We need a hand rivet gun for blind rivets, the long-lever kind that you work with both hands. It's for roofers, trailer repairers and duct fitters who set steel rivets all day with no air or power nearby. It has to take 3.2, 4.0 and 4.8 mm rivets, aluminium to ISO 15977 and the usual steel ones to IFI 114. Their stems go up to 2.0, 2.45 and 2.95 mm. The toughest stem holds 7.5 kN before it snaps, and I'd like no more than 250 N on each hand when it does. Each squeeze should pull the stem at least 9 mm. The gun should survive 15,000 of those heavy rivets.

It has to lie in a standard toolbox tray, 450 mm long inside, with room for fingers to lift it out, and weigh under 1.3 kg. People wear gloves, so keep 40 mm clear between the grips even when they squeeze hard at the end of the stroke. Broken stems must clear themselves without poking. Whatever is needed to change rivet size comes in the pack, and size-specific bits that aren't in use need a place on the tool. It will get rained on.

Plan for 20,000 a year. We're a hand-tool maker. We can't cut gears, and assembly is people at benches with simple jigs, so nothing should need fitting by feel.

**Design reasoning**

## What 7.5 kN asks of two hands

The hands sit about 300 mm from the handle pivots. To hold 250 N each, the gun needs a leverage of 7,500 / 250 = 30. The tray limits the levers, and 9 mm of stem travel limits the gearing. The jaws also use some travel before they bite, so the rod must move further than the stem.

The worst load is a steel stem that snaps early, with the handles wide apart. The pulling parts see 7.5 kN in tension; the frame and nose see it in compression.

## Getting leverage without gears

All options are sized for 7.5 kN, hands at 300 mm and a 47.5° swing per handle.

| Option | Hand force | Verdict |
|---|---|---|
| Two handles, toggle links, 21 mm cranks | 282 N wide open, 66 N shut | Chosen; 12.6 mm rod stroke |
| The same with 18 mm cranks | 235 N wide open | 10.5 mm stroke, about 8.3 mm at the stem: too short |
| One moving handle, same toggle | 564 N wide open | Too hard to squeeze; 3.6 kN side load on the rod |
| Two pinions on a rack, 15.2 mm radius | 190 N throughout | Needs cut gears |

The toggle has 66 mm links. Its leverage is 27 at 50° from the axis, 56 at 14° and 114 at the 2.5° stop. With two handles, the side loads on the rod cancel.

A 19 mm crank would sit on both the force and travel limits with nothing left for friction. With straight handles I keep 21 mm and put the margin into travel: a short stroke costs every user a second squeeze, whereas the high force comes only with a tough stem that breaks early. Longer levers don't rescue it. Bringing 282 N down to 250 N takes 38 mm more, and the tool would be 453 mm long. So before release the tubes must be bent behind the link pins, for a shorter crank that stands steeper to the axis. That should give both 250 N with friction and 9 mm at the stem; force, stroke and the room for the links and the return spring are still to be checked.

## Biting, letting go and clearing the stem

Three toothed jaws lie in a 10° cone inside the jaw case. The harder the rod pulls, the harder they wedge. A spring and pusher keep them forward. When the handles open, the jaws meet the cone on the nosepiece's tail and spread.

Each nosepiece has its own bore (2.2, 2.7 or 3.2 mm) and tail length, so the jaws open just wider than that bore. Every 0.1 mm of jaw clearance a side costs 0.1 / tan 10° + 0.1 × tan 30° = 0.62 mm of travel. I estimate 2.2 mm lost at worst, which leaves 10.4 mm.

The broken stem drops through a 3.4 mm bore in the pusher and 5.2 mm in the rod. The passage only widens.

## Carrying the pull

- **Pull rod:** 13.44 mm in a 13.5 mm reamed guide. Its weakest section is the relief behind the M11 tail thread, 9.6 mm outside and 5.2 mm inside: 7,500 / 51 = 147 MPa.
- **Crosshead:** 16 mm square bar. Half the pull acts 14.5 mm from the centre, where the threaded hole leaves 5 mm of width: 54,400 / 213 = 255 MPa. A 14 mm bar would see about 555 MPa.
- **Links:** each carries up to 2.1 kN in compression. At 13.5 × 2.5 mm they buckle at about 8.2 kN.
- **Handles:** 16 × 2 mm tube. At the link pin, 282 N × 279 mm over a section modulus of 250 mm³ gives 315 MPa. Solid bar would add 0.65 kg to the pair and break the mass limit.
- **Body:** two cheeks form a fork on each side, about 10 mm thick at the pivots. Each pivot carries 3.9 kN. At 6 mm I estimate 238 MPa at the edges of the pivot holes, above the casting's yield of about 160 MPa; at 10 mm it is 238 × 6 / 10 = 143 MPa.

## Room for gloves

The handles stop on the crosshead's ends, which are sawn at 2.5° so that the tubes land across the full width. That leaves 50 mm between the grips. Under 250 N each tube bends about 2.5 mm beyond the stop, leaving 45 mm.

## Pieces and how we make them

| Piece | Material | Process and what it asks |
|---|---|---|
| Body | Aluminium A380, painted | Die cast, then bored, threaded and drilled; 1° draft in the forks, 3° on cheek edges |
| Nose sleeve | C45, blackened | Turned; relief behind the thread |
| Lock ring | 11SMnPb30, blackened | Turned, knurled |
| Nosepieces (3) | 42CrMo4, blackened | Turned from 12 mm hexagon bar, hardened |
| Jaw case | 42CrMo4, blackened | Turned, hexagon milled, hardened, cone ground |
| Jaws (3) | 16MnCr5 | Metal injection moulded, case hardened, backs ground |
| Pusher | 16MnCr5, blackened | Turned, case hardened; enough play to skip grinding |
| Pull rod | C45, blackened | Turned, drilled from both ends, tempered, ground |
| Crosshead | C45, blackened | Sawn, drilled and tapped, tempered; through holes only |
| Springs (2) | Spring steel | Coiled |
| Links (4) | C45, zinc | Blanked and pierced, hardened; eyes tapped in two |
| Handles (2) | C45 tube, chrome | Sawn, drilled, knurled, hardened |
| Grip cores, skins | TPU, TPE | Core moulded, skin moulded over it |
| Shoulder bolts (6) | 23MnB4, zinc | Cold headed, threads rolled |
| Wrench | 16MnCr5, zinc | Blanked, case hardened |

At 20,000 a year I expect the casting die to pay its way, which quotes must confirm: one casting replaces separate fork plates and a barrel that would need aligning at the bench.

The six M6 lock nuts (ISO 7040) are bought. They tighten against the bolts' shoulders, not the moving parts, so every pivot keeps its play without adjustment.

## Changing size and setting the nose

The sleeve screws into the body on M20 × 1, and the ring locks it. Screwing it out lengthens the stroke. The two lower links have tapped eyes for the spare nosepieces. One 12 mm wrench fits the nosepieces and the jaw case.

## Order of assembly

1. Grease the cone, the jaws' backs, the rod's guide and the six pivot pins, never the teeth. Drop the jaws into the case, add pusher and spring, and screw in the rod.
2. Slide this unit into the body from the front. Add the return spring and the crosshead, with thread locker. Tighten against the case's hexagon to 6 Nm.
3. Press the grips on the tubes and bolt the handles into the forks.
4. Bolt on the links; tighten all six nuts to 3 Nm.
5. Run the ring onto the sleeve, screw the sleeve in until its front face stands 27.5 mm ahead of the body, and lock it. Fit a nosepiece and set a trial rivet.

## Check against the brief

| Target | Verdict |
|---|---|
| Rivets and stems named | Met; bores clear the largest stems by 0.2 to 0.25 mm |
| 250 N a hand at 7.5 kN | **Missed** early in the stroke: up to about 280 N, near 300 N with friction. Without friction, the last 8 mm need 250 N or less |
| 9 mm of stem travel | Met by estimate, 10.4 mm; confirm with rivets |
| 15,000 heavy rivets | To be tested, the body's ears above all; fatigue at the steel parts' holes and thread reliefs must be worked out first |
| 450 mm tray | Met, 415 mm shut; 35 mm for fingers |
| Under 1.3 kg | Met, about 1.2 kg |
| 40 mm between grips | Met, about 45 mm under load |
| Stems clear themselves | Passage clears 2.95 mm stems; to be tested with burred ones |
| Size change | Met; spares on the links, wrench in the pack |
| Rain | Coated or blackened outside; to be tested |
| No gears, no fitting by feel | Gears: met, none. Feel: open; the sleeve is set to a length, the crosshead and nuts to a torque, but the lock ring and nosepiece still need torques, and the ring a way to apply one |

The weak spots, all still open:

- **Ears of the body.** The estimated 143 MPa leaves about 10% to the casting's yield, but only if the bolts bear evenly. They bear hardest on the ears' inner edges, so the peak there must be worked out, and the ears thickened or bushed if it passes yield. The fatigue margin is unproven too: a casting this thick can hide pores. If an ear breaks in mid-squeeze, a roofer can lose balance, so the life test must be passed before release. The first castings should be cut open there and the tool run through the life test.
- **Thick steel stems.** Rivets at the upper limits of ISO 15979 have stems of 2.8 and 3.5 mm, which don't enter their nosepieces. The buyer must say whether these are wanted; they need wider nosepieces, and the 3.5 mm stem a wider pusher and jaws that open further.
- **Stored nosepieces.** They hold by only 1.5 turns in the 2.5 mm links, so they must be seated with the wrench. A shake test must show that they stay; if not, the eyes need more thread.
- **Grease.** A dry cone can lock on the jaws, so the user has to keep it greased. How often, rain included, must be found before release and put in the instructions.

The bent handles aren't in the model that follows.

design.py (build123d, millimetres) builds the pieces and their assembly, and ends with product, the parts list, where each made piece names the folder of its shop programs. Its other words: bodies: what moves as one, the first standing still; joins: how the copies of a body hold; joints: a tree, each at 0 in the pose drawn; after: joints that move first; holds_by: the pair that keeps a setting, or hand, or load; stops: copies that meet at the end of a range; loops: pins that close a linkage; followers: pushed along until they touch; springs: their two ends; order: each copy with the way it comes from, and how far; show: about six seconds of the product at work; comes_out: pulls right out; beside: lies by the product; yearly: how many are made in a year; spec: the ratings, loads, sizes and flows of such a product.

FILE: design.py
"""Two-handed long-lever blind rivet setter. The nose points to -x; x = 0 at the handles' pivots."""
from math import asin, atan2, cos, degrees, hypot, radians, sin, sqrt, tan

from build123d import *


# Toggle linkage
PIVOT_Y, CROSS_Y = 27, 14.5  # bolts of the body and of the crosshead, from the axis
CRANK, LINK_L = 21, 66
SPREAD = 14  # each handle from the axis, as drawn
SPREAD_SHUT, SPREAD_OPEN = 2.5, 50
PIVOT_HOLE, SIDE_PLAY = 8, 0.25  # the nuts seat on the bolts' shoulders, which leave this play a side
PIVOT_D = PIVOT_HOLE - 0.15  # room for the quench and the plating

# All fine threads
PITCH, RELIEF_W, RELIEF_DEPTH, CHAMFER, EDGE = 1, 1.5, 0.7, 0.7, 0.5
SHORT_RELIEF = 1  # on nosepieces and bolts
SLEEVE_THREAD, CASE_THREAD, TAIL_THREAD, NOSE_THREAD = 20, 12, 11, 10

# Body
BODY_FRONT, BODY_REAR, HUB_D, BARREL_D = -15.5, 52, 24.5, 22
HUB_END, HUB_BLEND = 8, 3
CHEEK_Z, EAR_R, CROWN_X, CROWN_R, BODY_EDGE_R = 18.5, 8, 15, 14, 0.8  # the ears carry the whole pull: 10 mm thick, to stay below yield
FORK_Z, FORK_R, FORK_DRAFT, EDGE_DRAFT, CORE_DRAFT = 8, 1, 1, 3, 3
THREAD_END, SOCKET_END = 7, 10
GUIDE_D, SEAT_D, SEAT_DEPTH, SEAT_R = 13.5, 18.6, 5, 0.5

# Nose
SLEEVE_FRONT, SLEEVE_D, SLEEVE_TIP_D, SLEEVE_CONE, SLEEVE_SHOULDER = -43, 22, 13.5, 5.5, 23.5
SLEEVE_L, SLEEVE_WALL, ROOM_D = 47.5, 7, 16.6
RING_D, RING_T, RING_EDGE = 31, 3, 0.4
NOSE_AF, NOSE_HEX, NOSE_BOSS_D, NOSE_BOSS = 12, 3, 9.5, 3
NOSE_SHANK, NOSE_TAIL_D, NOSE_LAND = 5.5, 6.4, 0.25
NOSE_BORES = {"3.2": 2.2, "4.0": 2.7, "4.8": 3.2}  # for the mandrels of blind rivets: aluminium to ISO 15977, steel to IFI 114
NOSE_LENGTHS = {"3.2": 7, "4.0": 8.4, "4.8": 9.8}  # each tail opens the jaws just wider than its own bore

# Jaws and what works them
CONE, BEVEL = 10, 30  # degrees: the jaws' backs, and the cones that spread them
JAWS, JAW_L, JAW_TIP_D, JAW_D = 3, 12, 6, 8.8
GROOVE_D, JAW_GAP, TOOTH_PITCH, TOOTH_DEPTH, TEETH = 3.2, 1.3, 0.8, 0.35, 11
JAW_FRONT_R, JAW_REAR_R = 3.4, 4.2  # where the bevels run out
CASE_D, CASE_L, CASE_MOUTH_D, CASE_TAPPED = 16, 32, 7.4, 15.5
CASE_HEX = 2.5  # the length of a hexagon for the wrench; it stands out of the body once the sleeve is off
PUSHER_D, PUSHER_HEAD, PUSHER_TAIL_D, PUSHER_TAIL, PUSHER_BORE, PUSHER_LAND_D = 10.5, 2.5, 5, 20, 3.4, 4
ROD_D = GUIDE_D - 0.06  # a running fit in the reamed guide
ROD_SPIGOT, POCKET_D, POCKET_DEPTH = 14, 8, 10  # the spring's pocket ends short of the thread's relief
ROD_BORE, LEAD_IN = 5.2, 0.3  # two mandrels of 2.45 pass side by side, two of 2.7 stay in file
JAW_SPRING = dict(wire=0.9, outer=7.5, active_coils=7, free_length=20)
RETURN_SPRING = dict(wire=1.5, outer=18, active_coils=4, free_length=37)

# Crosshead, links, bolts
CROSS_W = 16  # square bar, cut on the long side so that the shut grips leave 50 mm for the fingers
LINK_W, LINK_T = 13.5, 2.5
EYE_D, EYE_AT, EYE_BLEND = 17, 50.5, 4  # the eye is tapped to store a spare nosepiece
BOLT_D, BOLT_PAST = 6, 8.5  # M6, for ISO 7040 nuts
BOLT_AF, BOLT_HEAD, BOLT_ROOT = 10, 3, 0.2  # a low head for a 10 mm spanner

# Handles and grips; places along a grip count from its mouth
TUBE_D, TUBE_AHEAD, GRIP_AT = 16, 6.5, 240
TUBE_WALL, TUBE_KNURL = 2, 25  # the knurl keys the grip
GRIP_L, GRIP_END_R, LIP_R = 126, 4, 0.6
GRIP_ROWS = [(0, 20.5), (18, 25.5), (41, 28.5), (74, 26.5), (106, 28.5), (GRIP_L, 31.8)]  # place, diameter
SKIN_FROM, SKIN_TO = 18, 106
CORE_D, GRIP_DEPTH, VENT_D = 22.5, 122, 4
GRIP_MOUTH_D, GRIP_FLOOR_D = TUBE_D - 0.1, TUBE_D - 0.7  # the bore tapers
HOLLOW_D, HOLLOW_W, HOLLOW_DEPTH, HOLLOW_DRAFT = 22.2, 2.2, 17, 1  # a ring-shaped hollow cores out the end cap
PAD_PITCH, PAD_L, PAD_W, WAIST_W, NUB_L, NUB_W, PAD_R, PAD_PROUD, PAD_DRAFT = 9, 15, 4.8, 6, 13.5, 7.5, 1.2, 0.3, 2

# Wrench, and where the loose pieces lie
WRENCH_L, WRENCH_W, WRENCH_RING_D, WRENCH_EYE_D, WRENCH_T = 52, 13.2, 19, 10, 1.5
WRENCH_AF, WRENCH_POINT_R, WRENCH_CORNER_R = NOSE_AF + 0.25, 0.75, 0.3  # a 12 mm opening to ISO 691, once plated
WRENCH_AT, WRENCH_TURN = (42, -62), -98
SPARES_AT = {"3.2": (1, -54, 10), "4.0": (-1, -73, -27)}  # x, y, turn


def crank_pin(spread):
    return Vector(CRANK * cos(radians(spread)), PIVOT_Y + CRANK * sin(radians(spread)))


def cross_x(spread):
    pin = crank_pin(spread)
    return pin.X + sqrt(LINK_L**2 - (pin.Y - CROSS_Y) ** 2)


def bevel(r0, r1):
    """The length of a spreading cone between two radii."""
    return (r1 - r0) * tan(radians(BEVEL))


def cone(d0, d1):
    """The length of the jaws' cone between two diameters."""
    return (d1 - d0) / 2 / tan(radians(CONE))


AXIS_Z = CHEEK_Z + BOLT_HEAD
CROSS_X = cross_x(SPREAD)
CROSS_L = 2 * (PIVOT_Y + cross_x(SPREAD_SHUT) * tan(radians(SPREAD_SHUT)) - TUBE_D / 2 / cos(radians(SPREAD_SHUT)))
LINK_Z = TUBE_D / 2 + SIDE_PLAY
LINK_ANGLE = degrees(asin((crank_pin(SPREAD).Y - CROSS_Y) / LINK_L))
TUBE_L = TUBE_AHEAD + GRIP_AT + GRIP_DEPTH
BODY_BOLT_GRIP, LINK_BOLT_GRIP = 2 * (CHEEK_Z + SIDE_PLAY), 2 * (LINK_Z + LINK_T)
CASE_BORE = CASE_THREAD - PITCH
CASE_X = SLEEVE_FRONT + SLEEVE_WALL + CROSS_X - cross_x(SPREAD_OPEN)  # wide open, the case meets the sleeve's floor
JAW_X = CASE_X - cone(JAW_TIP_D, CASE_MOUTH_D)
PUSHER_CONE = bevel(PUSHER_LAND_D / 2, PUSHER_D / 2)
PUSHER_X = JAW_X + JAW_L - bevel(PUSHER_LAND_D / 2, JAW_REAR_R - (GROOVE_D - JAW_GAP) / 2)
ROD_X = CASE_X + CASE_L - ROD_SPIGOT
ROD_L = round(CROSS_X + CROSS_W / 2 - ROD_X, 2)
JAW_SPRING_X = (PUSHER_X + PUSHER_CONE + PUSHER_HEAD, ROD_X + POCKET_DEPTH)
RETURN_SPRING_X = (BODY_REAR - SEAT_DEPTH, CROSS_X - CROSS_W / 2)
UP = (Align.CENTER, Align.CENTER, Align.MIN)


def half_section(points):
    """A face through points (radius, z), to be revolved about Z."""
    return Face(Wire.make_polygon([(r, 0, z) for r, z in points]))


def male_thread(d, shoulder, tip, relief=RELIEF_W):
    """Points (radius, z) of a fine thread from its relief at the shoulder to its chamfered tip."""
    way, r = (1 if tip > shoulder else -1), d / 2
    return [(r - RELIEF_DEPTH, shoulder), (r - RELIEF_DEPTH, shoulder + way * relief), (r, shoulder + way * relief),
            (r, tip - way * CHAMFER), (r - CHAMFER, tip)]


def fork_section(reach=PIVOT_Y + 2 * EAR_R):
    """The room between the cheeks (y, z); it widens outward by the draft."""
    mouth = FORK_Z + reach * tan(radians(FORK_DRAFT))
    return Face(Wire.make_polygon([(0, FORK_Z), (-reach, mouth), (-reach, -mouth), (0, -FORK_Z), (reach, -mouth), (reach, mouth)]))


def make_body_blank():
    """The outside of the casting: hub, barrel and two diamond-shaped cheeks that form the forks."""
    crown = CROWN_X - CROWN_R
    slope = atan2(crown, PIVOT_Y) + asin((CROWN_R - EAR_R) / hypot(crown, PIVOT_Y))
    x, y = crown + CROWN_R / cos(slope), PIVOT_Y + EAR_R / sin(slope)
    with BuildPart() as blank:
        with BuildSketch(Plane.XY.offset(FORK_Z)) as cheek:
            Polygon((x, 0), (0, y), (-x, 0), (0, -y), align=None)
            fillet(cheek.vertices().filter_by_position(Axis.X, -1, 1), EAR_R)
            fillet(cheek.vertices().filter_by_position(Axis.Y, -1, 1), CROWN_R)
        extrude(amount=CHEEK_Z - FORK_Z, taper=EDGE_DRAFT)
        fillet(blank.edges().group_by(Axis.Z)[-1], BODY_EDGE_R)
        mirror(about=Plane.XY)
        with BuildSketch(Plane.YZ):
            add(fork_section())
        extrude(amount=2 * CROWN_X, both=True, mode=Mode.SUBTRACT)
        with BuildSketch():
            Polygon((BODY_FRONT, 0), (BODY_REAR, 0), (BODY_REAR, BARREL_D / 2), (HUB_END + HUB_BLEND, BARREL_D / 2),
                    (HUB_END, HUB_D / 2), (BODY_FRONT, HUB_D / 2), align=None)
        revolve(axis=Axis.X)
        fillet(blank.edges().sort_by(Axis.X)[-1], BODY_EDGE_R)
        roots = [e for e in blank.edges() if abs(abs(e.center().Z) - FORK_Z) < 0.3 and abs(e.center().Y) < HUB_D / 2 and abs((e % 0.5).X) > 0.7]
        fillet(roots, FORK_R)
    return blank.part


def make_body():
    seat_mouth = SEAT_D / 2 + SEAT_DEPTH * tan(radians(CORE_DRAFT))
    socket = (SLEEVE_THREAD - PITCH) / 2
    with BuildPart() as body:
        add(make_body_blank())
        with BuildSketch() as bore:  # thread for the sleeve, guide for the rod, seat for the spring
            Polygon((BODY_FRONT, 0), (BODY_REAR, 0), (BODY_REAR, seat_mouth), (BODY_REAR - SEAT_DEPTH, SEAT_D / 2),
                    (BODY_REAR - SEAT_DEPTH, GUIDE_D / 2), (SOCKET_END + CHAMFER, GUIDE_D / 2), (SOCKET_END, GUIDE_D / 2 + CHAMFER),
                    (SOCKET_END, socket), (THREAD_END, socket),
                    (THREAD_END, SLEEVE_THREAD / 2), (BODY_FRONT, SLEEVE_THREAD / 2), align=None)
            fillet(bore.vertices().sort_by_distance((BODY_REAR - SEAT_DEPTH, SEAT_D / 2))[0], SEAT_R)
        revolve(axis=Axis.X, mode=Mode.SUBTRACT)
        with Locations((0, PIVOT_Y), (0, -PIVOT_Y)):
            Hole(PIVOT_HOLE / 2)
    return body.part


def make_nose_sleeve():
    # A diamond knurl is rolled on between the taper and the shoulder; it is drawn plain
    with BuildPart() as sleeve:
        revolve(half_section([(NOSE_THREAD / 2, 0), (SLEEVE_TIP_D / 2, 0), (SLEEVE_D / 2, SLEEVE_CONE), (SLEEVE_D / 2, SLEEVE_SHOULDER),
                              *male_thread(SLEEVE_THREAD, SLEEVE_SHOULDER, SLEEVE_L),
                              (ROOM_D / 2, SLEEVE_L), (ROOM_D / 2, SLEEVE_WALL), (NOSE_THREAD / 2, SLEEVE_WALL)]))
    return sleeve.part


def make_lock_ring():
    """It jams against the body and holds the sleeve's setting."""
    # A knurl is rolled on its rim; it is drawn plain
    with BuildPart() as ring:
        Cylinder(RING_D / 2, RING_T, align=UP)
        chamfer(ring.edges().filter_by(GeomType.CIRCLE), RING_EDGE)
        Hole(SLEEVE_THREAD / 2)
    return ring.part


def nose_tail(size):
    """Points (radius, z) of the tail, whose cone meets the jaws' front bevels."""
    land, length = NOSE_BORES[size] / 2 + NOSE_LAND, NOSE_LENGTHS[size]
    return [(NOSE_TAIL_D / 2, NOSE_SHANK), (NOSE_TAIL_D / 2, length - bevel(land, NOSE_TAIL_D / 2)), (land, length)]


def make_nosepiece(size):
    """z = 0 is the face that seats on the sleeve. That face takes the pull; the short thread only keeps the piece in place."""
    front = -NOSE_HEX - NOSE_BOSS
    with BuildPart() as nose:
        revolve(half_section([(0, front), (NOSE_BOSS_D / 2 - EDGE, front), (NOSE_BOSS_D / 2, front + EDGE), (NOSE_BOSS_D / 2, 0),
                              *male_thread(NOSE_THREAD, 0, NOSE_SHANK, SHORT_RELIEF), *nose_tail(size), (0, NOSE_LENGTHS[size])]))
        with BuildSketch():
            RegularPolygon(NOSE_AF / 2, 6, major_radius=False)
        extrude(amount=-NOSE_HEX)
        revolve(half_section([(NOSE_AF / 2, -NOSE_HEX), (NOSE_AF, -NOSE_HEX), (NOSE_AF, bevel(NOSE_AF / 2, NOSE_AF) - NOSE_HEX)]), mode=Mode.SUBTRACT)
        Hole(NOSE_BORES[size] / 2)
    return nose.part


def jaw_groove():
    """The toothed groove with its two bevels; it is round when the jaws stand open."""
    crest = GROOVE_D / 2
    first = bevel(crest, JAW_FRONT_R) + TOOTH_PITCH / 4
    teeth = [p for i in range(TEETH) for p in ((crest, first + i * TOOTH_PITCH), (crest + TOOTH_DEPTH, first + (i + 0.25) * TOOTH_PITCH),
                                               (crest, first + (i + 0.9) * TOOTH_PITCH))]
    points = [(0, -TOOTH_PITCH), (JAW_FRONT_R, 0), (crest, bevel(crest, JAW_FRONT_R)), *teeth,
              (crest, JAW_L - bevel(crest, JAW_REAR_R)), (JAW_REAR_R, JAW_L), (0, JAW_L + TOOTH_PITCH)]
    return Solid.revolve(half_section(points), 360, Axis.Z).translate((0, (JAW_GAP - GROOVE_D) / 2, 0))


def jaw_sector(points):
    """One jaw's share of a turned shape, with its middle toward +y."""
    return Solid.revolve(half_section(points), 360 / JAWS, Axis.Z).rotate(Axis.Z, 90 - 180 / JAWS)


def make_jaw():
    with BuildPart() as jaw:
        add(jaw_sector([(0, 0), (JAW_TIP_D / 2, 0), (JAW_D / 2, cone(JAW_TIP_D, JAW_D)), (JAW_D / 2, JAW_L), (0, JAW_L)]))
        add(jaw_groove(), mode=Mode.SUBTRACT)
    return jaw.part


def make_jaw_case():
    """Its cone closes the jaws, and lets them go only when greased. The wrench tightens it against the rod's shoulder."""
    with BuildPart() as case:
        revolve(half_section([(CASE_MOUTH_D / 2, 0), (CASE_D / 2, 0), (CASE_D / 2, CASE_L),
                              (CASE_THREAD / 2, CASE_L), (CASE_THREAD / 2, CASE_L - CASE_TAPPED), (CASE_BORE / 2, CASE_L - CASE_TAPPED),
                              (CASE_BORE / 2, cone(CASE_MOUTH_D, CASE_BORE))]))
        with BuildSketch():
            Circle(CASE_D)
            RegularPolygon(NOSE_AF / 2, 6, major_radius=False, mode=Mode.SUBTRACT)
        extrude(amount=CASE_HEX, mode=Mode.SUBTRACT)
    return case.part


def make_jaw_pusher():
    """Its tail runs on through the spring into the rod's bore, so that the mandrels' passage only widens."""
    shoulder = PUSHER_CONE + PUSHER_HEAD
    with BuildPart() as pusher:
        revolve(half_section([(0, 0), (PUSHER_LAND_D / 2, 0), (PUSHER_D / 2, PUSHER_CONE), (PUSHER_D / 2, shoulder),
                              (PUSHER_TAIL_D / 2, shoulder), (PUSHER_TAIL_D / 2, shoulder + PUSHER_TAIL), (0, shoulder + PUSHER_TAIL)]))
        chamfer(pusher.edges().sort_by(Axis.Z)[-1], LEAD_IN)
        Hole(PUSHER_BORE / 2)
    return pusher.part


def make_pull_rod():
    """Spent mandrels leave through its bore."""
    with BuildPart() as rod:
        revolve(half_section([(POCKET_D / 2, POCKET_DEPTH), (POCKET_D / 2, 0), *male_thread(CASE_THREAD, ROD_SPIGOT, 0)[::-1],
                              (ROD_D / 2, ROD_SPIGOT), (ROD_D / 2, ROD_L - CROSS_W - EDGE), (ROD_D / 2 - EDGE, ROD_L - CROSS_W),
                              *male_thread(TAIL_THREAD, ROD_L - CROSS_W, ROD_L), (ROD_BORE / 2, ROD_L),
                              (ROD_BORE / 2, POCKET_DEPTH + LEAD_IN), (ROD_BORE / 2 + LEAD_IN, POCKET_DEPTH)]))
    return rod.part


def make_spring(spring, ends):
    """The room that the coils take as fitted."""
    with BuildPart() as coil:
        Cylinder(spring["outer"] / 2, ends[1] - ends[0], align=UP)
        Hole(spring["outer"] / 2 - spring["wire"])
    return coil.part


def make_crosshead():
    """Its ends stop the handles: they are cut to the angle of the shut tubes, which land on their whole width."""
    slant = CROSS_W / 2 * tan(radians(SPREAD_SHUT))
    with BuildPart() as cross:
        with BuildSketch():
            Trapezoid(CROSS_L + 2 * slant, CROSS_W, 90 - SPREAD_SHUT, rotation=90)
        extrude(amount=CROSS_W / 2, both=True)
        with Locations((0, CROSS_Y), (0, -CROSS_Y)):
            Hole(PIVOT_HOLE / 2)
        with Locations(Plane.YZ):
            Hole(TAIL_THREAD / 2)
    return cross.part


def make_link(eye=False):
    """The lower links have a tapped eye that stores a spare nosepiece."""
    with BuildPart() as link:
        with BuildSketch() as flat:
            with Locations((LINK_L / 2, 0)):
                SlotCenterToCenter(LINK_L, LINK_W)
            if eye:
                with Locations((EYE_AT, 0)):
                    Circle(EYE_D / 2)
                    fillet(flat.vertices().filter_by_position(Axis.X, EYE_AT - LINK_W / 2, EYE_AT + LINK_W / 2), EYE_BLEND)
                    Circle(NOSE_THREAD / 2, mode=Mode.SUBTRACT)
            with Locations((0, 0), (LINK_L, 0)):
                Circle(PIVOT_HOLE / 2, mode=Mode.SUBTRACT)
        extrude(amount=LINK_T)
    return link.part


def make_bolt(grip):
    """A shoulder bolt, 8 mm on M6 like ISO 7379: its shank is the pivot, and the nut is tightened against its end. z = 0 under the head."""
    with BuildPart() as bolt:
        with BuildSketch():
            RegularPolygon(BOLT_AF / 2, 6, major_radius=False)
        extrude(amount=-BOLT_HEAD)
        revolve(half_section([(0, 0), (PIVOT_D / 2, 0), (PIVOT_D / 2, grip), *male_thread(BOLT_D, grip, grip + BOLT_PAST, SHORT_RELIEF), (0, grip + BOLT_PAST)]))
        fillet(bolt.edges().filter_by(GeomType.CIRCLE).sort_by(Axis.Z)[0], BOLT_ROOT)
    return bolt.part


def make_nut():
    """ISO 7040 M6."""
    with BuildPart() as nut:
        with BuildSketch():
            RegularPolygon(BOLT_AF / 2, 6, major_radius=False)
        extrude(amount=7)
        revolve(half_section([(3, 0), (5, 0), (5.8, 0.62), (5.8, 4.58), (5, 5.2), (4.7, 5.2), (4, 7), (3, 7)]), mode=Mode.INTERSECT)
    return nut.part


def make_handle():
    """The origin is the pivot."""
    # A knurl is rolled on the far end, under the grip; it is drawn plain
    with BuildPart() as handle:
        with BuildSketch(Plane.YZ.offset(-TUBE_AHEAD)):
            Circle(TUBE_D / 2)
            Circle(TUBE_D / 2 - TUBE_WALL, mode=Mode.SUBTRACT)
        extrude(amount=TUBE_L)
        chamfer(handle.edges().filter_by(GeomType.CIRCLE), EDGE)
        with Locations((0, 0), (CRANK, 0)):
            Hole(PIVOT_HOLE / 2)
    return handle.part


def grip_form(start=0, end=GRIP_L, proud=0):
    """The grip's swelling outline, solid, between two places along it."""
    with BuildPart() as form:
        with BuildSketch() as side:
            with BuildLine():
                outline = Spline([(x, d / 2 + proud) for x, d in GRIP_ROWS])
                Polyline(outline @ 1, (GRIP_L, 0), (0, 0), outline @ 0)
            make_face()
            fillet(side.vertices().sort_by(Axis.Y)[-1], GRIP_END_R)
            with Locations((start, 0)):
                Rectangle(end - start, GRIP_L, align=(Align.MIN, Align.CENTER), mode=Mode.INTERSECT)
        revolve(axis=Axis.X)
    return form.part


def grip_pads():
    """Three bars and two H-shaped pads; they stand through the skin and key it."""
    middle = (SKIN_FROM + SKIN_TO) / 2
    with BuildPart() as pad:
        with BuildSketch() as outline:
            Rectangle(2 * PAD_PITCH, WAIST_W)
            Polygon((NUB_W / 2, 0), (0, NUB_L / 2), (-NUB_W / 2, 0), (0, -NUB_L / 2), align=None)
            with GridLocations(2 * PAD_PITCH, 0, 2, 1):
                SlotOverall(PAD_L, PAD_W, rotation=90)
            fillet([v for v in outline.vertices() if abs(v.X) < NUB_W / 2 or abs(v.Y) < WAIST_W / 2 + PAD_R], PAD_R)
        extrude(amount=TUBE_D / 2)
        draft(pad.faces() - pad.faces().filter_by(Axis.Z), Plane.XY, PAD_DRAFT)
    with BuildPart() as pads:
        with BuildSketch(Plane(origin=(middle, 0, TUBE_D / 2))):
            with GridLocations(4 * PAD_PITCH, 0, 3, 1):
                SlotOverall(PAD_L, PAD_W, rotation=90)
        extrude(amount=TUBE_D / 2, taper=PAD_DRAFT)
        with Locations((middle, 0, TUBE_D / 2)), GridLocations(4 * PAD_PITCH, 0, 2, 1):
            add(pad.part)
        mirror(about=Plane.XY)  # the same pads below
        add(grip_form(SKIN_FROM, SKIN_TO, PAD_PROUD), mode=Mode.INTERSECT)
    return pads.part

def grip_hollows():
    """The tube's bore, with its lead-in and a vent through its floor, and the ring in the end cap."""
    floor, flare = GRIP_L - HOLLOW_DEPTH, HOLLOW_DEPTH * tan(radians(HOLLOW_DRAFT))
    inner, outer = (HOLLOW_D - HOLLOW_W) / 2, (HOLLOW_D + HOLLOW_W) / 2
    bore = [(0, 0), (TUBE_D / 2 + LEAD_IN, 0), (GRIP_MOUTH_D / 2, 3 * LEAD_IN), (GRIP_FLOOR_D / 2, GRIP_DEPTH),
            (VENT_D / 2, GRIP_DEPTH), (VENT_D / 2, GRIP_L), (0, GRIP_L)]
    ring = [(inner, floor), (outer, floor), (outer + flare, GRIP_L - 2 * EDGE), (outer + flare + 2 * EDGE, GRIP_L), (inner - flare, GRIP_L)]
    return [Solid.revolve(half_section(points), 360, Axis.Z).rotate(Axis.Y, 90) for points in (bore, ring)]

def make_grip_core(hollow=True):
    """The firmer first shot, 95 Shore A, which is pressed onto the tube."""
    with BuildPart() as core:
        add(grip_form(0, SKIN_FROM))
        add(grip_form(SKIN_TO, GRIP_L))
        with BuildSketch(Plane.YZ.offset(SKIN_FROM)):
            Circle(CORE_D / 2)
        extrude(amount=SKIN_TO - SKIN_FROM)
        with BuildSketch():  # a bead round the mouth
            with Locations((1.5 * LIP_R, GRIP_ROWS[0][1] / 2)):
                Circle(LIP_R)
        revolve(axis=Axis.X)
        add(grip_pads())
        if hollow:
            add(grip_hollows(), mode=Mode.SUBTRACT)
    return core.part


def make_grip_skin():
    """The soft second shot, 60 Shore A, moulded over the core where the hand bears."""
    with BuildPart() as skin:
        add(grip_form(SKIN_FROM, SKIN_TO))
        with BuildSketch(Plane.YZ):
            Circle(CORE_D / 2)
        extrude(amount=GRIP_L, mode=Mode.SUBTRACT)
        add(grip_pads(), mode=Mode.SUBTRACT)
    return skin.part


def make_wrench():
    with BuildPart() as wrench:
        with BuildSketch() as flat:
            with Locations((WRENCH_L / 2, 0)):
                SlotCenterToCenter(WRENCH_L, WRENCH_W)
            Circle(WRENCH_EYE_D / 2, mode=Mode.SUBTRACT)
            with Locations((WRENCH_L, 0)):
                Circle(WRENCH_RING_D / 2)
                fillet(flat.vertices().filter_by(lambda v: v.X > WRENCH_L / 2 and abs(v.Y) > 1), WRENCH_T)
                for turn in (15, 45):  # twelve points, for the hexagons of nosepieces and jaw case
                    RegularPolygon(WRENCH_AF / 2, 6, major_radius=False, rotation=turn, mode=Mode.SUBTRACT)
            fillet(flat.vertices().sort_by_distance((WRENCH_L, 0))[12:24], WRENCH_CORNER_R)
            fillet(flat.vertices().sort_by_distance((WRENCH_L, 0))[:12], WRENCH_POINT_R)
        extrude(amount=WRENCH_T)
    return wrench.part


def on_axis(x):
    """Lays a turned piece on the tool's axis, its +z to the rear."""
    return Location((x, 0, AXIS_Z), (0, 90, 0))


def at(x, y=0, z=0):
    return [x, y, AXIS_Z + z]


def thread(male, d, start, end, along=(0, 0, 1)):
    return {"male": male, "d": d, "pitch": PITCH, "from": [start * a for a in along], "to": [end * a for a in along]}


SIDES = (1, -1)
JAW_TURNS = {n + 1: n * 360 / JAWS for n in range(JAWS)}
PIN = crank_pin(SPREAD)

if __name__ == "__main__":
    handles = [Location(at(0, s * PIVOT_Y), (0, 0, s * SPREAD)) for s in SIDES]
    links = [Location(at(PIN.X, s * PIN.Y), (0, 0, -s * LINK_ANGLE)) for s in SIDES]
    body_pivots = [Pos(*at(0, s * PIVOT_Y)) for s in SIDES]
    link_pivots = [link * Pos(x, 0, 0) for link in links for x in (0, LINK_L)]
    spare = {size: Location((x, y, NOSE_HEX + NOSE_BOSS), (0, 0, turn)) for size, (x, y, turn) in SPARES_AT.items()}
    jaw, handle, core, skin, nut = make_jaw(), make_handle(), make_grip_core(), make_grip_skin(), make_nut()
    link, eye_link, body_bolt, link_bolt = make_link(), make_link(eye=True), make_bolt(BODY_BOLT_GRIP), make_bolt(LINK_BOLT_GRIP)
    assembly = Compound(children=[
        Location(at(0)) * make_body(),  # Body-1
        on_axis(SLEEVE_FRONT) * make_nose_sleeve(),  # Nose sleeve-1
        on_axis(BODY_FRONT - RING_T) * make_lock_ring(),  # Lock ring-1
        on_axis(SLEEVE_FRONT) * make_nosepiece("4.8"),  # Nosepiece 4.8-1
        spare["4.0"] * make_nosepiece("4.0"),  # Nosepiece 4.0-1
        spare["3.2"] * make_nosepiece("3.2"),  # Nosepiece 3.2-1
        on_axis(CASE_X) * make_jaw_case(),  # Jaw case-1
        *[on_axis(JAW_X) * Rot(0, 0, turn) * jaw for turn in JAW_TURNS.values()],  # Jaw
        on_axis(PUSHER_X) * make_jaw_pusher(),  # Jaw pusher-1
        on_axis(JAW_SPRING_X[0]) * make_spring(JAW_SPRING, JAW_SPRING_X),  # Jaw spring-1
        on_axis(ROD_X) * make_pull_rod(),  # Pull rod-1
        on_axis(RETURN_SPRING_X[0]) * make_spring(RETURN_SPRING, RETURN_SPRING_X),  # Return spring-1
        Location(at(CROSS_X)) * make_crosshead(),  # Crosshead-1
        *[place * handle for place in handles],  # Handle
        *[place * Pos(GRIP_AT, 0, 0) * core for place in handles],  # Grip core
        *[place * Pos(GRIP_AT, 0, 0) * skin for place in handles],  # Grip skin
        *[place * Pos(0, 0, LINK_Z) * link for place in links],  # Link
        *[place * Pos(0, 0, -LINK_Z - LINK_T) * eye_link for place in links],  # Eye link
        *[place * Pos(0, 0, -CHEEK_Z) * body_bolt for place in body_pivots],  # Body bolt
        *[place * Pos(0, 0, -LINK_BOLT_GRIP / 2) * link_bolt for place in link_pivots],  # Link bolt
        *[place * Pos(0, 0, BODY_BOLT_GRIP - CHEEK_Z) * nut for place in body_pivots],  # Lock nut
        *[place * Pos(0, 0, LINK_BOLT_GRIP / 2) * nut for place in link_pivots],  # Lock nut
        Location((*WRENCH_AT, 0), (0, 0, WRENCH_TURN)) * make_wrench(),  # Wrench-1
    ])

X, Z, FRONT, BELOW = [1, 0, 0], [0, 0, 1], [-1, 0, 0], [0, 0, -1]
SWING = [SPREAD_SHUT - SPREAD, SPREAD_OPEN - SPREAD]
STROKE = [cross_x(SPREAD_OPEN) - CROSS_X, cross_x(SPREAD_SHUT) - CROSS_X]
JAW_TRAVEL = (CASE_BORE - JAW_D) / 2 / sin(radians(CONE))
LOCK_TURN = 360 * (BODY_FRONT - RING_T - SLEEVE_FRONT - SLEEVE_SHOULDER) / PITCH  # until the ring meets the sleeve's shoulder
PULL, HAND = 7500, 250
BLACK, ZINC = "blackened steel", "zinc steel"

product = {
    "name": "Two-handed blind rivet setter",
    "yearly": 20000,
    "pieces": {
        "Body": {"folder": "body", "material": "aluminium A380", "finish": "#f0dc1e paint",
                 "threads": [thread(False, SLEEVE_THREAD, BODY_FRONT, THREAD_END, X)]},
        "Nose sleeve": {"folder": "nose_sleeve", "material": "steel C45", "finish": BLACK,
                        "threads": [thread(True, SLEEVE_THREAD, SLEEVE_SHOULDER + RELIEF_W, SLEEVE_L), thread(False, NOSE_THREAD, 0, SLEEVE_WALL)]},
        "Lock ring": {"folder": "lock_ring", "material": "free-cutting steel 11SMnPb30", "finish": BLACK,
                      "threads": [thread(False, SLEEVE_THREAD, 0, RING_T)]},
        **{f"Nosepiece {size}": {"folder": "nosepiece_" + size.replace(".", ""), "material": "alloy steel 42CrMo4", "finish": BLACK,
                                 "threads": [thread(True, NOSE_THREAD, SHORT_RELIEF, NOSE_SHANK)]} for size in NOSE_BORES},
        "Jaw case": {"folder": "jaw_case", "material": "alloy steel 42CrMo4", "finish": BLACK,
                     "threads": [thread(False, CASE_THREAD, CASE_L - CASE_TAPPED, CASE_L)]},
        "Jaw": {"folder": "jaw", "material": "case-hardening steel 16MnCr5", "finish": "steel"},
        "Jaw pusher": {"folder": "jaw_pusher", "material": "case-hardening steel 16MnCr5", "finish": BLACK},
        "Jaw spring": {"folder": "jaw_spring", "material": "spring steel", "finish": BLACK},
        "Pull rod": {"folder": "pull_rod", "material": "steel C45", "finish": BLACK,
                     "threads": [thread(True, CASE_THREAD, 0, ROD_SPIGOT - RELIEF_W), thread(True, TAIL_THREAD, ROD_L - CROSS_W + RELIEF_W, ROD_L)]},
        "Return spring": {"folder": "return_spring", "material": "spring steel", "finish": BLACK},
        "Crosshead": {"folder": "crosshead", "material": "steel C45", "finish": BLACK,
                      "threads": [thread(False, TAIL_THREAD, -CROSS_W / 2, CROSS_W / 2, X)]},
        "Handle": {"folder": "handle", "material": "steel C45", "finish": "chrome"},
        "Grip core": {"folder": "grip_core", "material": "TPU", "finish": "black plastic"},
        "Grip skin": {"folder": "grip_skin", "material": "TPE", "finish": "#f5dc1e plastic"},
        "Link": {"folder": "link", "material": "steel C45", "finish": ZINC},
        "Eye link": {"folder": "eye_link", "material": "steel C45", "finish": ZINC,
                     "threads": [{**thread(False, NOSE_THREAD, 0, LINK_T), "from": [EYE_AT, 0, 0], "to": [EYE_AT, 0, LINK_T]}]},
        **{name: {"folder": folder, "material": "bolt steel 23MnB4", "finish": ZINC,
                  "threads": [thread(True, BOLT_D, grip + SHORT_RELIEF, grip + BOLT_PAST)]}
           for name, folder, grip in (("Body bolt", "body_bolt", BODY_BOLT_GRIP), ("Link bolt", "link_bolt", LINK_BOLT_GRIP))},
        "Lock nut": {"bought": "ISO7040 M6", "finish": ZINC},
        "Wrench": {"folder": "wrench", "material": "case-hardening steel 16MnCr5", "finish": ZINC},
    },
    "bodies": {
        "frame": ["Body-1"],
        "nose": ["Nose sleeve-1", "Nosepiece 4.8-1"], "ring": ["Lock ring-1"],
        "far handle": ["Handle-1", "Grip core-1", "Grip skin-1"],
        "near handle": ["Handle-2", "Grip core-2", "Grip skin-2"],
        # Each bolt, with its nut, is free to turn in every piece that it passes; here it goes with the links or the body
        "far links": ["Link-1", "Eye link-1", "Link bolt-1", "Link bolt-2", "Lock nut-3", "Lock nut-4"],
        "near links": ["Link-2", "Eye link-2", "Link bolt-3", "Link bolt-4", "Lock nut-5", "Lock nut-6"],
        "rod": ["Pull rod-1", "Crosshead-1", "Jaw case-1"],  # both threads are tight on their shoulders
        **{f"jaw {n}": [f"Jaw-{n}"] for n in JAW_TURNS}, "pusher": ["Jaw pusher-1"],
    },
    "joins": [["Crosshead-1", "Pull rod-1", "glue"],  # thread locker
              *[[f"{a}-{n}", f"{b}-{n}", how] for n in (1, 2) for a, b, how in (("Grip core", "Handle", "press"), ("Grip skin", "Grip core", "overmould"))]],
    "joints": [
        # Ranges and stops are those of the sleeve as set here; each turn outward lets the handles open 2.5 degrees more
        {"name": "pull", "type": "slide", "on": "frame", "moves": "rod", "at": at(BODY_REAR), "axis": X, "range": STROKE, "holds_by": "hand"},
        {"name": "spread", "type": "hinge", "on": "frame", "moves": "far handle", "at": at(0, PIVOT_Y), "axis": Z, "range": SWING, "holds_by": "hand"},
        {"name": "near spread", "type": "hinge", "on": "frame", "moves": "near handle", "at": at(0, -PIVOT_Y), "axis": BELOW, "range": SWING, "holds_by": "hand"},
        {"name": "far toggle", "type": "hinge", "on": "far handle", "moves": "far links", "at": at(PIN.X, PIN.Y), "axis": Z},
        {"name": "near toggle", "type": "hinge", "on": "near handle", "moves": "near links", "at": at(PIN.X, -PIN.Y), "axis": BELOW},
        # The jaws lie loose in the cone, and the spring and the bevels keep them against it
        *[{"name": f"jaw {n}", "type": "slide", "on": "rod", "moves": f"jaw {n}", "at": at(JAW_X + JAW_L / 2),
           "axis": list(Vector(X).rotate(Axis.Z, CONE).rotate(Axis.X, turn)), "range": [0, JAW_TRAVEL]} for n, turn in JAW_TURNS.items()],
        {"name": "pusher", "type": "slide", "on": "rod", "moves": "pusher", "at": at(PUSHER_X), "axis": X, "range": [0, ROD_X - JAW_SPRING_X[0]]},
        {"name": "lock", "type": "screw", "on": "nose", "moves": "ring", "at": at(BODY_FRONT), "axis": FRONT, "pitch": PITCH, "range": [0, LOCK_TURN],
         "holds_by": ["Lock ring-1", "Body-1"]},
        {"name": "reach", "type": "screw", "on": "frame", "moves": "nose", "at": at(BODY_FRONT), "axis": FRONT, "pitch": PITCH,
         "range": [-LOCK_TURN, 360 * (SLEEVE_L - SLEEVE_SHOULDER) / PITCH], "after": {"lock": LOCK_TURN}, "comes_out": True, "holds_by": ["Lock ring-1", "Body-1"]},
    ],
    "loops": [{"between": [links, "rod"], "at": at(CROSS_X, s * CROSS_Y), "axis": Z} for links, s in (("far links", 1), ("near links", -1))],
    "followers": [*[{"joint": f"jaw {n}", "between": [f"Jaw-{n}", "Nosepiece 4.8-1"], "toward": -1} for n in JAW_TURNS],
                  {"joint": "pusher", "between": ["Jaw pusher-1", "Jaw-1"], "toward": -1}],
    "stops": [stop for joint, shut, wide in (("pull", *STROKE[::-1]), ("spread", *SWING)) for stop in (
        {"joint": joint, "at": shut, "between": ["Handle-1", "Crosshead-1"]}, {"joint": joint, "at": wide, "between": ["Jaw case-1", "Nose sleeve-1"]})],
    "springs": [{"copy": "Return spring-1", "from": ["frame", at(RETURN_SPRING_X[0])], "to": ["rod", at(RETURN_SPRING_X[1])]},
                {"copy": "Jaw spring-1", "from": ["pusher", at(JAW_SPRING_X[0])], "to": ["rod", at(JAW_SPRING_X[1])]}],
    "order": [
        {"put": ["Body-1"]},
        # MoS2 grease goes on the cone, the jaws' backs, the rod's guide and the six pivots; none on the teeth
        {"group": "puller", "steps": [{"put": ["Jaw case-1"]}, *[{"put": [copy], "from": X, "travel": 40} for copy in ("Jaw-1", "Jaw-2", "Jaw-3", "Jaw pusher-1", "Jaw spring-1", "Pull rod-1")]]},
        {"put": ["@puller"], "from": FRONT, "travel": 115},
        {"put": ["Return spring-1"], "from": X, "travel": 50},
        {"put": ["Crosshead-1"], "from": X, "travel": 20},  # narrow side first, with thread locker; 6 Nm against the case's hexagon seats both threads
        *[step for n, s in ((1, 1), (2, -1)) for step in (
            # The skin comes from no side: it is moulded in place round the core
            {"group": f"grip {n}", "steps": [{"put": [f"Grip core-{n}"]}, {"put": [f"Grip skin-{n}"], "from": Z, "travel": 35}]},
            {"group": f"handle {n}", "steps": [{"put": [f"Handle-{n}"]}, {"put": [f"@grip {n}"], "from": [cos(radians(SPREAD)), s * sin(radians(SPREAD)), 0], "travel": GRIP_L}]},
            {"put": [f"@handle {n}"], "from": [0, s, 0], "travel": 30},
            {"put": [f"Body bolt-{n}"], "from": BELOW, "travel": 50},
            {"put": [f"Lock nut-{n}"], "from": Z, "travel": 12})],  # all six nuts: 3 Nm on the shoulder
        {"put": ["Eye link-1", "Eye link-2"], "from": BELOW, "travel": 10},
        {"put": [f"Link bolt-{n}" for n in (1, 2, 3, 4)], "from": BELOW, "travel": 40},
        {"put": ["Link-1", "Link-2"], "from": Z, "travel": 15},
        {"put": [f"Lock nut-{n}" for n in (3, 4, 5, 6)], "from": Z, "travel": 12},
        {"group": "nose", "steps": [{"put": ["Nose sleeve-1"]}, {"put": ["Lock ring-1"], "from": X, "travel": 25}]},
        {"put": ["@nose"], "from": FRONT, "travel": 40},
        {"put": ["Nosepiece 4.8-1"], "from": FRONT, "travel": 10},
        {"put": ["Nosepiece 4.0-1", "Nosepiece 3.2-1", "Wrench-1"], "from": Z, "travel": 20},
    ],
    "show": [{"move": {"pull": end}, "seconds": 1.3} for end in 2 * STROKE] + [{"move": {"pull": 0}, "seconds": 0.8}],
    "spec": {"size": [407, None, None], "grams": 1180,  # 415 long with the handles shut
             "work": [{"drive": "spread", "by": "arm", "out": "pull", "travel": 12, "newtons": PULL}],  # the rod's travel; 10.4 or more is left once the jaws have closed
             "loads": [{"joint": "spread", "newtons": HAND}, {"on": "Jaw case-1", "newtons": PULL, "way": FRONT, "at": at(CASE_X)}]},
    "beside": ["Nosepiece 4.0-1", "Nosepiece 3.2-1", "Wrench-1"],
}
